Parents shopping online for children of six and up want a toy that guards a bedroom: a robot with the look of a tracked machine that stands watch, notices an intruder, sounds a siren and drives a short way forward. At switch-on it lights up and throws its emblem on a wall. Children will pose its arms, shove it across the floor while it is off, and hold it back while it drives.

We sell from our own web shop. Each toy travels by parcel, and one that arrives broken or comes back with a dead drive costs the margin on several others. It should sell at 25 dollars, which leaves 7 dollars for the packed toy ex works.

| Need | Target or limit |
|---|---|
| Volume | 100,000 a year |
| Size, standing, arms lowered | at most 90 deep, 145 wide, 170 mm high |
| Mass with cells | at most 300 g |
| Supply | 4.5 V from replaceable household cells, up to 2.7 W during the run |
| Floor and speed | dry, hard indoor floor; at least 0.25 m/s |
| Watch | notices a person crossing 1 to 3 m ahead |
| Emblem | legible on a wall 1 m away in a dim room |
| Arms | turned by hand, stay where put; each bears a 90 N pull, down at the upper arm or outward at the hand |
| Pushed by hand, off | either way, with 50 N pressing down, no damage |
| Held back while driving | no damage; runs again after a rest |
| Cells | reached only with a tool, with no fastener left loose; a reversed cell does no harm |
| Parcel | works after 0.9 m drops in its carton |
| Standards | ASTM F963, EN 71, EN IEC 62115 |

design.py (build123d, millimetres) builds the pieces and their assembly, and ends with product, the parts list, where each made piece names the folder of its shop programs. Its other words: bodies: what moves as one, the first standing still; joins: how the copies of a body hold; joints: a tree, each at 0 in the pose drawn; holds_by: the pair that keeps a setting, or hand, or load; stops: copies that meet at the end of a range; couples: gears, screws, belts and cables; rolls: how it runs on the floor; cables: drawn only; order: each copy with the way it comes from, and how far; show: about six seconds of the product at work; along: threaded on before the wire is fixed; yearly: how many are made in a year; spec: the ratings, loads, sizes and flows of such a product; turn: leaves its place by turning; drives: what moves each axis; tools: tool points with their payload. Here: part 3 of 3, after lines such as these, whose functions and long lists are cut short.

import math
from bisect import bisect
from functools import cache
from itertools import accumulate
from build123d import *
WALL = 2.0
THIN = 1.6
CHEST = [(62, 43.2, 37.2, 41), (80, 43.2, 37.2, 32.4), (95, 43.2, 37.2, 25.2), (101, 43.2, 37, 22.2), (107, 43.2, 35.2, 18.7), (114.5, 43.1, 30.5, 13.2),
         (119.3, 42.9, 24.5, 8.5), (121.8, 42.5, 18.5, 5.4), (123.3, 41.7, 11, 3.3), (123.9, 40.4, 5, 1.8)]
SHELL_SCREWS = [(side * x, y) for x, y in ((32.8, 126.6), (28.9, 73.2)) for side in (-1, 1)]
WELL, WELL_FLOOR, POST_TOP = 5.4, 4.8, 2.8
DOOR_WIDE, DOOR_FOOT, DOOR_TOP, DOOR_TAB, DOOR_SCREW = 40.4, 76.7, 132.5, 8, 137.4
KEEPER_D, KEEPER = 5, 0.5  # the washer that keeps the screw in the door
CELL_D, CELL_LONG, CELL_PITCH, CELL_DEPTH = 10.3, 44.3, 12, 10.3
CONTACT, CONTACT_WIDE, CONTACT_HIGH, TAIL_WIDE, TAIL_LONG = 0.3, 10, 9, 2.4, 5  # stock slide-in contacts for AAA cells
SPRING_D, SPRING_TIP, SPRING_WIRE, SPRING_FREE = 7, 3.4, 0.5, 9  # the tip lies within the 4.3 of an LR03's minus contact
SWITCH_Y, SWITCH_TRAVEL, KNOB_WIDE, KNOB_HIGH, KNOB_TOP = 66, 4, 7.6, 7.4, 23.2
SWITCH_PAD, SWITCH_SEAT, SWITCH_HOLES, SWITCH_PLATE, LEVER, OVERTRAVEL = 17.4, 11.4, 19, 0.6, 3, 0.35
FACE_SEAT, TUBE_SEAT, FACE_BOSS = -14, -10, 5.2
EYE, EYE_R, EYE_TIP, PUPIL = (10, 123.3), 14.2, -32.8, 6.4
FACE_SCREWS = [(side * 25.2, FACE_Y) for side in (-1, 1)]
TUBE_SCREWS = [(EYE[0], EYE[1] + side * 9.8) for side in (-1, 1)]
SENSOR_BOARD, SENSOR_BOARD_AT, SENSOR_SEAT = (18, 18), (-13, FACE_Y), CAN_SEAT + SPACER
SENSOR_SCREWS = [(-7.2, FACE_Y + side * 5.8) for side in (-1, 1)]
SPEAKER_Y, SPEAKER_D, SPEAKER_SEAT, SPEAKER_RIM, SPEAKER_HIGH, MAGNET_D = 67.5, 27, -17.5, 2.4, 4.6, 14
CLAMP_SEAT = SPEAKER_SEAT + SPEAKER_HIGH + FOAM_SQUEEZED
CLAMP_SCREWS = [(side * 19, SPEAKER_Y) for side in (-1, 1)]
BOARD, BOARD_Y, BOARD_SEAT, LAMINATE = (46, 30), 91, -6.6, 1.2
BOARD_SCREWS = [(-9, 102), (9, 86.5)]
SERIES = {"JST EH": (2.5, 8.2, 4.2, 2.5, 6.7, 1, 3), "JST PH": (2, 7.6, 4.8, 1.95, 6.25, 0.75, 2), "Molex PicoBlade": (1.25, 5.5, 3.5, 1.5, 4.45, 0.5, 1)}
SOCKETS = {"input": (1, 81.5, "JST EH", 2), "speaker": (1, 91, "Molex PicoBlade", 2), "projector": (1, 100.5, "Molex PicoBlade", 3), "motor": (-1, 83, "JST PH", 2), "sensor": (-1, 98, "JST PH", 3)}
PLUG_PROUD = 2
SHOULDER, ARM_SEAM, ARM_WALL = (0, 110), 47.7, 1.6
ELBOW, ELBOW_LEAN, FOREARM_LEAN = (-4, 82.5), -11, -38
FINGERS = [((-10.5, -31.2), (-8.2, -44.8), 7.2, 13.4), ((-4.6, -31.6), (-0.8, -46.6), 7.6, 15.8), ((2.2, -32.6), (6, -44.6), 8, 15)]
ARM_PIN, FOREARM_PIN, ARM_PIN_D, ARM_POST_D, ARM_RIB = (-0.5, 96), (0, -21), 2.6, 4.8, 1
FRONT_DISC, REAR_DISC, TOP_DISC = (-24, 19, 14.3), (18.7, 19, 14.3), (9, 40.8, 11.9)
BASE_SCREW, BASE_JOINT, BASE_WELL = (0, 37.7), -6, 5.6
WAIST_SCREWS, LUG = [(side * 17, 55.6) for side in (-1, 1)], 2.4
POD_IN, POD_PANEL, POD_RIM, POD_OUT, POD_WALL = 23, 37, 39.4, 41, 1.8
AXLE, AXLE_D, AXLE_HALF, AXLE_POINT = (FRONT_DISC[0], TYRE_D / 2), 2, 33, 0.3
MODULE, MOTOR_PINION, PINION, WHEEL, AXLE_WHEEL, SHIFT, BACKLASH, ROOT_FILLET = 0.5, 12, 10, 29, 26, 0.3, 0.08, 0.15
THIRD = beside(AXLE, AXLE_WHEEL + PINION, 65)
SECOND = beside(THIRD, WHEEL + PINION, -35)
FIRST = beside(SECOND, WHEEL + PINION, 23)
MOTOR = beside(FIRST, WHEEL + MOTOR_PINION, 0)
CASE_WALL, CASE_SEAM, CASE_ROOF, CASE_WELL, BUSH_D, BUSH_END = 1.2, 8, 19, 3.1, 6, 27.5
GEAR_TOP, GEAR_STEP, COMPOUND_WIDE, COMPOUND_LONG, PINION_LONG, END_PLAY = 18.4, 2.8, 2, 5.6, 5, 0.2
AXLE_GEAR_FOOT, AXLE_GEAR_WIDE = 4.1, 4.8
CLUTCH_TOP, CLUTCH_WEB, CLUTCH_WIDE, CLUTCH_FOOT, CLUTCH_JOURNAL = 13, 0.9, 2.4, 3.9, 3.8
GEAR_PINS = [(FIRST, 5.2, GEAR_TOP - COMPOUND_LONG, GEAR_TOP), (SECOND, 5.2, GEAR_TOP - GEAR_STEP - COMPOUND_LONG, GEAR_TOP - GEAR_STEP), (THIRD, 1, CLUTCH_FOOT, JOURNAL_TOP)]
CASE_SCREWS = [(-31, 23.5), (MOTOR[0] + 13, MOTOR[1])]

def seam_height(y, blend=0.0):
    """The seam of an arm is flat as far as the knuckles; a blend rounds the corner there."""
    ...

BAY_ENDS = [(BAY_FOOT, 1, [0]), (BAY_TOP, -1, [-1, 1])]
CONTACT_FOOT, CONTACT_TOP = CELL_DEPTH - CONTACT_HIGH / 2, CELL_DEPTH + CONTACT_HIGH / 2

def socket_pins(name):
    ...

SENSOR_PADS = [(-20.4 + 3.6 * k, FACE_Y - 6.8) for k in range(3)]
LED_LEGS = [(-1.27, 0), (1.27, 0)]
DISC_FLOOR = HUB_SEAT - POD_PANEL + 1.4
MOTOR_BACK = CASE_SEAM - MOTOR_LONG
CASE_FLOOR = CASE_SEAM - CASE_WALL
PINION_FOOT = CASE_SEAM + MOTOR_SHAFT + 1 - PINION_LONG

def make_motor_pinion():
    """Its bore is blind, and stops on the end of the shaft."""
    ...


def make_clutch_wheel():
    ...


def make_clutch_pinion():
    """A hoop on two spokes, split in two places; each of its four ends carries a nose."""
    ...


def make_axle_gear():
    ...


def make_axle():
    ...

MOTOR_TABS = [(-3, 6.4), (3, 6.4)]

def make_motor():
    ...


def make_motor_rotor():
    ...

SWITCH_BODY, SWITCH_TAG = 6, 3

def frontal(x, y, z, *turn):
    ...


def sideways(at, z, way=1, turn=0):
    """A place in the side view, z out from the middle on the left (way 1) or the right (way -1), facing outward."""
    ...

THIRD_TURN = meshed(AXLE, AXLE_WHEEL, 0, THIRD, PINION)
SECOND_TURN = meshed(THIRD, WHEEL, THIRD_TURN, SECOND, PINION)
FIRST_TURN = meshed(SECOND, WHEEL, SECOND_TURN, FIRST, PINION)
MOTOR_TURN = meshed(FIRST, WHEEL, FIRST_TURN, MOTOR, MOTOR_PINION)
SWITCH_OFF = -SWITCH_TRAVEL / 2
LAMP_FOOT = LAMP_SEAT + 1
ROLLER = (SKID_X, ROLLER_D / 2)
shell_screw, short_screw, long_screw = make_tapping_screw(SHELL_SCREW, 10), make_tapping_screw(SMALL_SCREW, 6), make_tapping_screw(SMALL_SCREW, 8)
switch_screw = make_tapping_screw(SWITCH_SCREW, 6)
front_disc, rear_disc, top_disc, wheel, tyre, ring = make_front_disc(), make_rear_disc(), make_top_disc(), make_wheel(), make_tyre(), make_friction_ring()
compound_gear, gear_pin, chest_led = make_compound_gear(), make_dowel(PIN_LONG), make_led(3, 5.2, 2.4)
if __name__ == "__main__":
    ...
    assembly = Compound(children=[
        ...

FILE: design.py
        sideways(MOTOR, CASE_SEAM) * make_motor(),  # Motor-1
        sideways(MOTOR, CASE_SEAM) * make_motor_rotor(),  # Motor rotor-1
        sideways(MOTOR, PINION_FOOT, 1, MOTOR_TURN) * make_motor_pinion(),  # Motor pinion-1
        *[sideways(at, low, 1, turn) * compound_gear for (at, _, low, _), turn in zip(GEAR_PINS, (FIRST_TURN, SECOND_TURN))],  # Compound gear
        sideways(THIRD, 0, 1, THIRD_TURN) * make_clutch_wheel(),  # Clutch wheel-1
        sideways(THIRD, 0, 1, THIRD_TURN) * make_clutch_pinion(),  # Clutch pinion-1
        *[sideways(at, foot) * gear_pin for at, foot, _, _ in GEAR_PINS],  # Gear pin
        sideways(AXLE, AXLE_GEAR_FOOT) * make_axle_gear(),  # Axle gear-1
        sideways(AXLE, 0) * make_axle(),  # Axle-1
        *[sideways(AXLE, 0, way) * wheel for way in (1, -1)],  # Wheel
        *[sideways(AXLE, 0, way) * tyre for way in (1, -1)],  # Tyre
        *[frontal(*at, WELL_FLOOR) * shell_screw for at in SHELL_SCREWS],  # Shell screw
        frontal(*BASE_SCREW, BASE_JOINT + WALL) * shell_screw,  # Shell screw-5
        *[sideways(at, POD_PANEL + DISC_FLOOR, way) * shell_screw for way in (1, -1) for at in (REAR_DISC, TOP_DISC)],  # Pod screw
        *[frontal(*at, SENSOR_SEAT + LAMINATE) * short_screw for at in SENSOR_SCREWS],  # Short screw
        *[frontal(way * SWITCH_HOLES / 2, SWITCH_Y, SWITCH_SEAT - SWITCH_PLATE, 0, 180, 0) * switch_screw for way in (-1, 1)],  # Switch screw
        *[frontal(*at, TUBE_SEAT + THIN) * long_screw for at in TUBE_SCREWS],  # Long screw
        *[frontal(*at, FACE_SEAT + WALL) * long_screw for at in FACE_SCREWS],  # Long screw
        *[frontal(*at, CLAMP_SEAT + THIN) * long_screw for at in CLAMP_SCREWS],  # Long screw
        *[frontal(*at, BOARD_SEAT + LAMINATE) * long_screw for at in BOARD_SCREWS],  # Long screw
        *[sideways(at, -CASE_FLOOR, -1) * long_screw for at in CASE_SCREWS],  # Long screw
        *[frontal(*at, 0) * long_screw for at in WAIST_SCREWS],  # Long screw
    ])


def made(name, material, finish, **more):
    return {name: {"folder": name.lower().replace(" ", "_"), "material": material, "finish": finish, **more}}


def put(copies, way, travel):
    return {"put": copies if isinstance(copies, list) else [copies], "from": way, "travel": travel}


def pair(name, first=1, count=2):
    return [f"{name}-{k}" for k in range(first, first + count)]


def lead(colour, start, leave, via, name, pole):
    """A 28 AWG wire from a terminal to its pole of a plug on the main board."""
    edge, _, series, _ = SOCKETS[name]
    _, _, high, *_ = SERIES[series]
    x, y, z = BOARD_SEAT - high / 2 + 0.15, edge * (BOARD[0] / 2 + PLUG_PROUD), socket_pins(name)[pole][1]
    return wire(colour, start, leave, [*via, (x + 4.2, y + edge * 5.5, z)], (x, y, z), (0, -edge, 0))


def wire(colour, start, leave, via, end, arrive):
    points = [start, *via, end]
    ways = [leave, *(tuple(((Vector(b) - Vector(a)).normalized() + (Vector(c) - Vector(b)).normalized()).normalized()) for a, b, c in zip(points, points[1:], points[2:])), arrive]
    return {"d": 0.8, "finish": f"{colour} plastic", "through": [["frame", list(point), list(way)] for point, way in zip(points, ways)]}


WHITE, RED, BLACK = "#f1f1f3 plastic", "#d8202c plastic", "#17181c plastic"
BACK, FORE, LEFT, RIGHT, UP, DOWN = [1, 0, 0], [-1, 0, 0], [0, -1, 0], [0, 1, 0], [0, 0, 1], [0, 0, -1]
MOTOR_NAME = "brushed DC motor, size 130, 3 to 4.5 V, 1.5 W, 10000 rpm, with knurled shaft and 100 nF suppressor"
SWITCH_NAME = "slide switch SPDT 1.5 A 30 V with detent, 4 mm travel, 19 mm mounting centres"
CONTACT_PLATE = f"slide-in contact plate, {CONTACT_HIGH} high, nickel-plated steel {CONTACT}"
CONTACT_SPRING = f"clinched conical spring {SPRING_D} x {SPRING_FREE}"
SOCKET_COPIES, PLUG_COPIES = [[f"{name.capitalize()} {half}-1" for name in SOCKETS] for half in ("socket", "plug")]
TAG_END = SWITCH_SEAT - SWITCH_BODY - SWITCH_TAG
MINUS, PLUS = [(CONTACT_FOOT - TAIL_LONG, -way * CELL_PITCH, wall + way * CONTACT / 2) for wall, way, _ in BAY_ENDS]
CLAW_TIP = (Location((*ELBOW, 0), FOREARM_LEAN) * Pos(*FINGERS[1][1], seam_height(FINGERS[1][1][1]))).position

product = {
    "name": "Room-guard robot",
    "yearly": 100000,
    "pieces": {
        **made("Front shell", "ABS", WHITE), **made("Rear shell", "ABS", WHITE, set=True), **made("Battery door", "ABS", RED), **made("Switch knob", "ABS", RED),
        **made("Face plate", "ABS", BLACK), **made("Projector tube", "ABS", BLACK), **made("Slide", "PET", "clear"), **made("Speaker clamp", "ABS", RED),
        **made("Speaker pad", "foam", "black foam"),
        **made("Left arm outer", "ABS", RED), **made("Left arm inner", "ABS", RED), **made("Right arm outer", "ABS", RED), **made("Right arm inner", "ABS", RED),
        **made("Base front", "ABS", RED), **made("Base rear", "ABS", RED), **made("Left pod", "ABS", BLACK), **made("Right pod", "ABS", BLACK),
        **made("Front disc", "ABS", RED), **made("Rear disc", "ABS", RED), **made("Top disc", "ABS", RED),
        **made("Gearcase", "acetal (POM)", RED), **made("Gearcase lid", "acetal (POM)", RED), **made("Wheel", "acetal (POM)", BLACK), **made("Tyre", "TPE", "black rubber"),
        **made("Motor pinion", "PA6", WHITE), **made("Compound gear", "acetal (POM)", WHITE), **made("Axle gear", "PA6", WHITE),
        **made("Clutch wheel", "PA6", WHITE), **made("Clutch pinion", "acetal (POM)", WHITE), **made("Roller", "acetal (POM)", RED),
        **made("Axle", "bolt steel 23MnB4", "nickel"),
        **made("Main board", "FR4", "green plastic"), **made("Sensor board", "FR4", "green plastic"),
        "Shell screw": {"bought": "TAPPING 2.6x10"}, "Pod screw": {"bought": "TAPPING 2.6x10", "finish": "blackened steel"},
        "Short screw": {"bought": "TAPPING 2.3x6"}, "Long screw": {"bought": "TAPPING 2.3x8"}, "Switch screw": {"bought": "TAPPING 2x6"},
        "Door screw": {"bought": "ISO7045 M2.5x6"}, "Door nut": {"bought": "ISO4032 M2.5"}, "Gear pin": {"bought": "ISO2338 1.5x14"},
        "Roller pin": {"bought": "knurled steel pin 1.5 x 12", "material": "steel", "finish": "nickel", "grams": 0.17},
        **{name: {"bought": f"{CONTACT_PLATE}, with {what}", "material": "steel", "finish": "nickel", "grams": grams} for name, what, grams in (
            ("Contact bridge", f"plus pad and {CONTACT_SPRING}", 0.6), ("Contact terminal", f"solder tag and {CONTACT_SPRING}", 0.35), ("Plus terminal", "plus pad and solder tag", 0.25))},
        "Door washer": {"bought": "nylon retaining washer for M2.5, 5 x 0.5", "material": "PA6", "finish": WHITE, "grams": 0.01,
                        "threads": [{"male": False, "d": 2.5, "pitch": 0.45, "from": [0, 0, 0], "to": [0, 0, KEEPER]}]},
        "Friction ring": {"bought": "ORING 14x1.5"}, "Cell": {"bought": "CELL AAA", "grams": 11.5},
        "Motor": {"bought": MOTOR_NAME, "material": "steel", "finish": "zinc steel", "grams": 11},
        "Motor rotor": {"bought": MOTOR_NAME, "material": "steel", "finish": "steel", "grams": 6},
        "Switch": {"bought": SWITCH_NAME, "material": "steel", "finish": "nickel", "grams": 2},
        "Switch lever": {"bought": SWITCH_NAME, "material": "PA6", "finish": BLACK, "grams": 0.2},
        "Speaker": {"bought": "film-cone speaker 27 mm, 8 ohm 0.5 W", "material": "steel", "finish": BLACK, "grams": 4},
        "Chest LED": {"bought": "red LED, 3 mm, 20 mA", "material": "epoxy", "finish": "red plastic", "grams": 0.1},
        "Projector LED": {"bought": "amber LED, 5 mm, 30 mA", "material": "epoxy", "finish": "clear", "grams": 0.3},
        "Lens": {"bought": "biconvex acrylic lens 9 mm, focal length 15 mm", "material": "acrylic", "finish": "clear", "grams": 0.1},
        "Sensor dome": {"bought": "Fresnel lens cap 9.6 mm for a pyroelectric sensor", "material": "HDPE", "finish": "#dfe3e3 plastic", "grams": 0.2},
        "Motion sensor": {"bought": "digital pyroelectric infrared sensor, TO-5, 3.3 V", "material": "steel", "finish": "nickel", "grams": 0.8},
        "Sensor spacer": {"bought": "nylon mounting pad for TO-5, 8.6 x 1.5", "material": "PA6", "finish": WHITE, "grams": 0.1},
        **{f"{name.capitalize()} socket": {"bought": f"{series} socket, {poles} poles, side entry, {SERIES[series][-1]} A", "material": "PA6", "finish": WHITE, "grams": poles / 10}
           for name, (_, _, series, poles) in SOCKETS.items()},
        **{f"{name.capitalize()} plug": {"bought": f"{series} keyed plug, {poles} poles, {SERIES[series][-1]} A", "material": "PA6", "finish": WHITE, "grams": (poles - 1) / 10}
           for name, (_, _, series, poles) in SOCKETS.items()},
    },
    "bodies": {
        "frame": ["Front shell-1"],
        "left arm": ["Left arm outer-1", "Left arm inner-1", "Friction ring-1"],
        "right arm": ["Right arm outer-1", "Right arm inner-1", "Friction ring-2"],
        "slider": ["Switch knob-1", "Switch lever-1"],
        "axle": ["Axle-1", "Axle gear-1", *pair("Wheel"), *pair("Tyre")],
        "roller": ["Roller-1"],
        "third gear": ["Clutch pinion-1", "Clutch wheel-1"],
        "second gear": ["Compound gear-2"],
        "first gear": ["Compound gear-1"],
        "rotor": ["Motor rotor-1", "Motor pinion-1"],
    },
    "joins": [
        ["Motor pinion-1", "Motor rotor-1", "press"], ["Roller pin-1", "Base rear-1", "press"], *([copy, "Axle-1", "press"] for copy in ("Axle gear-1", *pair("Wheel"))),
        # The press only steadies these: the lid traps the pins and the motor, whose flats key it
        *([copy, "Gearcase-1", "press"] for copy in ("Motor-1", *pair("Gear pin", 1, 3))),
        # The tyres are stretched on
        *([f"Tyre-{k}", f"Wheel-{k}", "press"] for k in (1, 2)),
        *([copy, "Rear shell-1", "snap"] for copy in (*pair("Contact bridge"), "Contact terminal-1", "Plus terminal-1")), ["Rear shell-1", "Door nut-1", "stake"],
        # The plugs hold by the friction lock that they are sold with
        *([plug, socket, "press"] for plug, socket in zip(PLUG_COPIES, SOCKET_COPIES)),
        *([copy, "Main board-1", "solder"] for copy in (*pair("Chest LED"), *SOCKET_COPIES)), ["Motion sensor-1", "Sensor board-1", "solder"],
        ["Left arm outer-1", "Left arm inner-1", "glue"], ["Right arm outer-1", "Right arm inner-1", "glue"],
        ["Front disc-1", "Left pod-1", "glue"], ["Front disc-2", "Right pod-1", "glue"],
        ["Projector LED-1", "Projector tube-1", "glue"], ["Slide-1", "Projector tube-1", "glue"], ["Lens-1", "Face plate-1", "glue"],
        ["Speaker pad-1", "Speaker-1", "glue"],
    ],
    "joints": [
        {"name": "drive", "type": "hinge", "on": "frame", "moves": "axle", "at": [AXLE[0], 0, AXLE[1]], "axis": LEFT},
        *({"name": name, "type": "hinge", "on": "frame", "moves": name, "at": [at[0], -z, at[1]], "axis": LEFT}
          for name, at, z in (("third gear", THIRD, CASE_SEAM), ("second gear", SECOND, CLUTCH_TOP), ("first gear", FIRST, GEAR_TOP - GEAR_STEP), ("rotor", MOTOR, CASE_SEAM), ("roller", ROLLER, 0))),
        # The arms are turned by hand, all round, against an O-ring that is squeezed by a seventh once the arm's pad has seated
        *({"name": f"{side} shoulder", "type": "hinge", "on": "frame", "moves": f"{side} arm", "at": [SHOULDER[0], way * CHEST[2][1], SHOULDER[1]], "axis": RIGHT, "holds_by": [ring, "Rear shell-1"]}
          for side, way, ring in (("left", -1, "Friction ring-1"), ("right", 1, "Friction ring-2"))),
        {"name": "switch", "type": "slide", "on": "frame", "moves": "slider", "at": [SWITCH_PAD, SWITCH_OFF, SWITCH_Y], "axis": RIGHT, "range": [0, SWITCH_TRAVEL], "holds_by": ["Switch lever-1", "Switch-1"]},
    ],
    "stops": [{"joint": "switch", "at": end, "between": ["Switch lever-1", "Switch-1"]} for end in (0, SWITCH_TRAVEL)],
    "couples": [
        {"follows": "third gear", "drive": "drive", "ratio": -AXLE_WHEEL / PINION, "between": ["Clutch pinion-1", "Axle gear-1"]},
        {"follows": "second gear", "drive": "third gear", "ratio": -WHEEL / PINION, "between": ["Compound gear-2", "Clutch wheel-1"]},
        {"follows": "first gear", "drive": "second gear", "ratio": -WHEEL / PINION, "between": ["Compound gear-1", "Compound gear-2"]},
        {"follows": "rotor", "drive": "first gear", "ratio": -WHEEL / MOTOR_PINION, "between": ["Motor pinion-1", "Compound gear-1"]},
    ],
    # The motor gives 0.6 mN m at 0.35 A and, behind its fuse and diode, 1.9 at stall, 0.85 A; 53 to 1 at 66% makes that 21 and 66 mN m at the axle.
    # The roller drags with 1.3 mN m, and the tyres slip at 13.
    "drives": [{"joint": "drive", "by": ["Motor-1", "Motor rotor-1"], "rated": 0.02, "peak": 0.065, "speed": 1130, "brake": False}],
    # The claws are decoration and carry nothing.
    "tools": [{"on": f"{side} arm outer-1", "at": [CLAW_TIP.X, way * (ARM_SEAM + CLAW_TIP.Z), CLAW_TIP.Y], "payload_kg": 0} for side, way in (("Left", -1), ("Right", 1))],
    # The tracks are dummies: the robot stands on its two tyres and on the roller under the back of the base.
    "rolls": {"along": FORE, "wheels": [*(["drive", tyre] for tyre in pair("Tyre")), ["roller", "Roller-1"]], "driven_by": "drive"},
    # 4.5 V, 0.6 A in the chase and 1.25 A as the motor starts: three AAA cells, plus terminal, slide switch (the only stop; it cuts everything), plug J1, reverse guard Q4, resettable fuse F1.
    #   motor, 0.2 A running and 0.35 at its rated load: resettable fuse F2 (holds 0.35 A and trips at 0.7, so a stall opens it), diode D4 (a pushed toy can't charge the rail), transistor Q1 with diode D1,
    #   plug J2, two wires through the spigot of the waist
    #   speaker, 0.2 A: transistor Q2, plug J3.  Projector LED, 23 mA: transistor Q3, plug J4.  Chest LEDs, 2 x 5 mA: controller pin, on the board
    # 3.3 V, under 1 mA: regulator U2, plug J5, three wires to the motion sensor, whose output goes to a digital input of the controller.
    # The two supply wires have a loop, so that the back can be laid aside. Hot melt holds each wire beside its solder joint; it is not drawn
    "cables": [
        wire("red", PLUS, FORE, [(-3, 17, 128), (0.5, 21, 112), (1, 20, 88), (-1.5, 13, 73), (-2.8, 7.5, 67.5)], (TAG_END, 4, SWITCH_Y), BACK),
        lead("red", (TAG_END, 0, SWITCH_Y), FORE, [(-4.8, 3.5, 67), (-3.5, 7, 75), (1.2, 3, 87), (1.2, 0, 100), (1.2, 6.5, 107), (1.2, 12.5, 99), (1.2, 15.5, 85), (-1.5, 24.5, 79)], "input", 0),
        lead("black", MINUS, [-0.7, 0, 0.7], [(-1.5, -13, 88), (-1.5, -12, 100), (-1.5, -3, 107), (-1.5, 6, 101), (-1.5, 14, 88), (-1.2, 24.5, 82.5)], "input", 1),
        *(lead("yellow", (SPEAKER_SEAT + SPEAKER_RIM + 0.2, y, z), BACK, [(-11.5, y + 3.5, z + 1), (-14, 18, z + 5), (-14.5, 27, z + 10)], "speaker", k) for k, (y, z) in enumerate(((9.5, 72), (8, 74.5)))),
        *(lead(colour, (LAMP_FOOT + 3.5, EYE[0] + LED_LEGS[k][0], EYE[1]), DOWN, [(-1.6, 14 + 2 * k, 112), (-1, 24, 102 + 2 * k)], "projector", 2 * k) for k, colour in enumerate(("orange", "white"))),
        *(lead(colour, (MOTOR[0] + MOTOR_TABS[k][0], 2.4 - MOTOR_BACK, MOTOR[1] + MOTOR_TABS[k][1]), UP, [(MOTOR[0] + MOTOR_TABS[k][0], 2.3 - MOTOR_BACK, 34), (3 * k, 10, 42.5), (2 * k - 1, 5, 49), (2 * k - 2, -1, 56.5), (2 * k - 3, -17, 67), (k - 2, -24, 79 + k)], "motor", k)
          for k, colour in enumerate(("blue", "green"))),
        *(lead(colour, (SENSOR_SEAT + LAMINATE, *SENSOR_PADS[k]), BACK, [(-7, SENSOR_PADS[k][0] - 1, 117), (-1.5, -21 + k, 108), (-1, -25, 99 + 2 * k)], "sensor", k) for k, colour in enumerate(("red", "grey", "black"))),
    ],
    "order": [
        {"group": "motor", "steps": [{"put": ["Motor-1", "Motor rotor-1"]}, put("Motor pinion-1", LEFT, 10)]},
        {"group": "axle", "steps": [{"put": ["Axle-1"]}, put("Axle gear-1", LEFT, 32)]},
        {"group": "clutch", "steps": [{"put": ["Clutch pinion-1"]}, put("Clutch wheel-1", LEFT, 6)]},
        *({"group": f"wheel {k}", "steps": [{"put": [f"Wheel-{k}"]}, put(f"Tyre-{k}", way, 10)]} for k, way in ((1, LEFT), (2, RIGHT))),
        {"group": "gearbox", "steps": [
            {"put": ["Gearcase-1"]}, put(pair("Gear pin", 1, 3), LEFT, 16), put("@motor", LEFT, 36), put("@axle", LEFT, 60), put("@clutch", LEFT, 18), put("Compound gear-2", LEFT, 14),
            put("Compound gear-1", LEFT, 12), put("Gearcase lid-1", LEFT, 28), put(pair("Long screw", 9), RIGHT, 30), put("@wheel 1", LEFT, 12), put("@wheel 2", RIGHT, 12)]},
        {"group": "tail", "steps": [{"put": ["Base rear-1"]}, put("Roller-1", DOWN, 8), put("Roller pin-1", LEFT, 32)]},
        {"group": "base", "steps": [
            {"put": ["Base front-1"]}, put("@gearbox", BACK, 45), put("@tail", BACK, 30), put("Shell screw-5", BACK, 45),
            *(step for k, pod, way in ((1, "Left pod-1", LEFT), (2, "Right pod-1", RIGHT))
              for step in (put(pod, way, 20), put([f"Front disc-{k}", f"Rear disc-{k}", f"Top disc-{k}"], way, 10), put(pair("Pod screw", 2 * k - 1), way, 20)))]},
        {"group": "projector", "steps": [{"put": ["Projector tube-1"]}, put("Slide-1", BACK, 12), put("Projector LED-1", BACK, 12)]},
        {"group": "sensor", "steps": [{"put": ["Sensor board-1"]}, put("Sensor spacer-1", FORE, 4), put("Motion sensor-1", FORE, 6)]},
        {"group": "face", "steps": [
            {"put": ["Face plate-1"]}, put(["Lens-1", "Sensor dome-1"], BACK, 26), put("@projector", BACK, 24), put(pair("Long screw"), BACK, 12), put("@sensor", BACK, 16), put(pair("Short screw"), BACK, 16)]},
        {"group": "board", "steps": [{"put": ["Main board-1"]}, put([*pair("Chest LED"), *SOCKET_COPIES], FORE, 6)]},
        {"group": "back", "steps": [
            {"put": ["Rear shell-1"]}, put(["Door nut-1", "Switch knob-1"], FORE, 26), put(["Switch-1", "Switch lever-1"], FORE, 20), put(pair("Switch screw"), FORE, 20),
            put([*pair("Contact bridge"), "Contact terminal-1", "Plus terminal-1"], BACK, 40)]},
        *({"group": f"{side} arm", "steps": [{"put": [f"{side} arm outer-1"]}, put(f"{side} arm inner-1", way, 18), put(f"Friction ring-{k}", way, 6)]}
          for k, side, way in ((1, "Left", RIGHT), (2, "Right", LEFT))),
        {"put": ["Front shell-1"]}, put("@face", FORE, 30), put(pair("Long screw", 3), BACK, 20),
        put("Speaker-1", BACK, 22), put("Speaker pad-1", BACK, 20), put("Speaker clamp-1", BACK, 20), put(pair("Long screw", 5), BACK, 22),
        put("@board", BACK, 18), put(pair("Long screw", 7), BACK, 18), put(["Speaker plug-1", "Projector plug-1"], RIGHT, 6), put("Sensor plug-1", LEFT, 6),
        put("@base", BACK, 45), put(pair("Long screw", 11), BACK, 30), put("Motor plug-1", LEFT, 6), put("@Left arm", BACK, 45), put("@Right arm", BACK, 45),
        put("Input plug-1", RIGHT, 7), put("@back", BACK, 45), put(pair("Shell screw", 1, 4), BACK, 32),
        put(pair("Cell", 1, 3), BACK, 36), put("Door washer-1", BACK, 10),
        {**put("Battery door-1", [0.8, 0, 0.6], 30), "turn": {"at": [21, 0, DOOR_FOOT], "axis": RIGHT, "angle": 30}}, put("Door screw-1", BACK, 12),
    ],
    "show": [
        {"move": {"switch": SWITCH_TRAVEL}, "seconds": 0.6}, {"light": True, "seconds": 0.6},
        {"move": {"left shoulder": 75, "right shoulder": 110}, "seconds": 1.4},
        {"move": {"drive": 900}, "seconds": 2, "steady": True},
        {"move": {"left shoulder": 0, "right shoulder": 0}, "seconds": 1.2},
    ],
    # 230 g without cells, and 35 g of cells. Each arm bears a pull of 90 N, downward at the upper arm or outward at the hand.
    "spec": {"size": [75, 126, 152], "grams": 265, "volts": 4.5, "watts": 2.7,
             "loads": [{"on": "Left arm outer-1", "newtons": 90, "way": DOWN, "at": [SHOULDER[0], -ARM_SEAM - 10, ARM_PIN[1]]},
                       {"on": "Left arm outer-1", "newtons": 90, "way": LEFT, "at": [CLAW_TIP.X, -ARM_SEAM - CLAW_TIP.Z, CLAW_TIP.Y]}]},
}
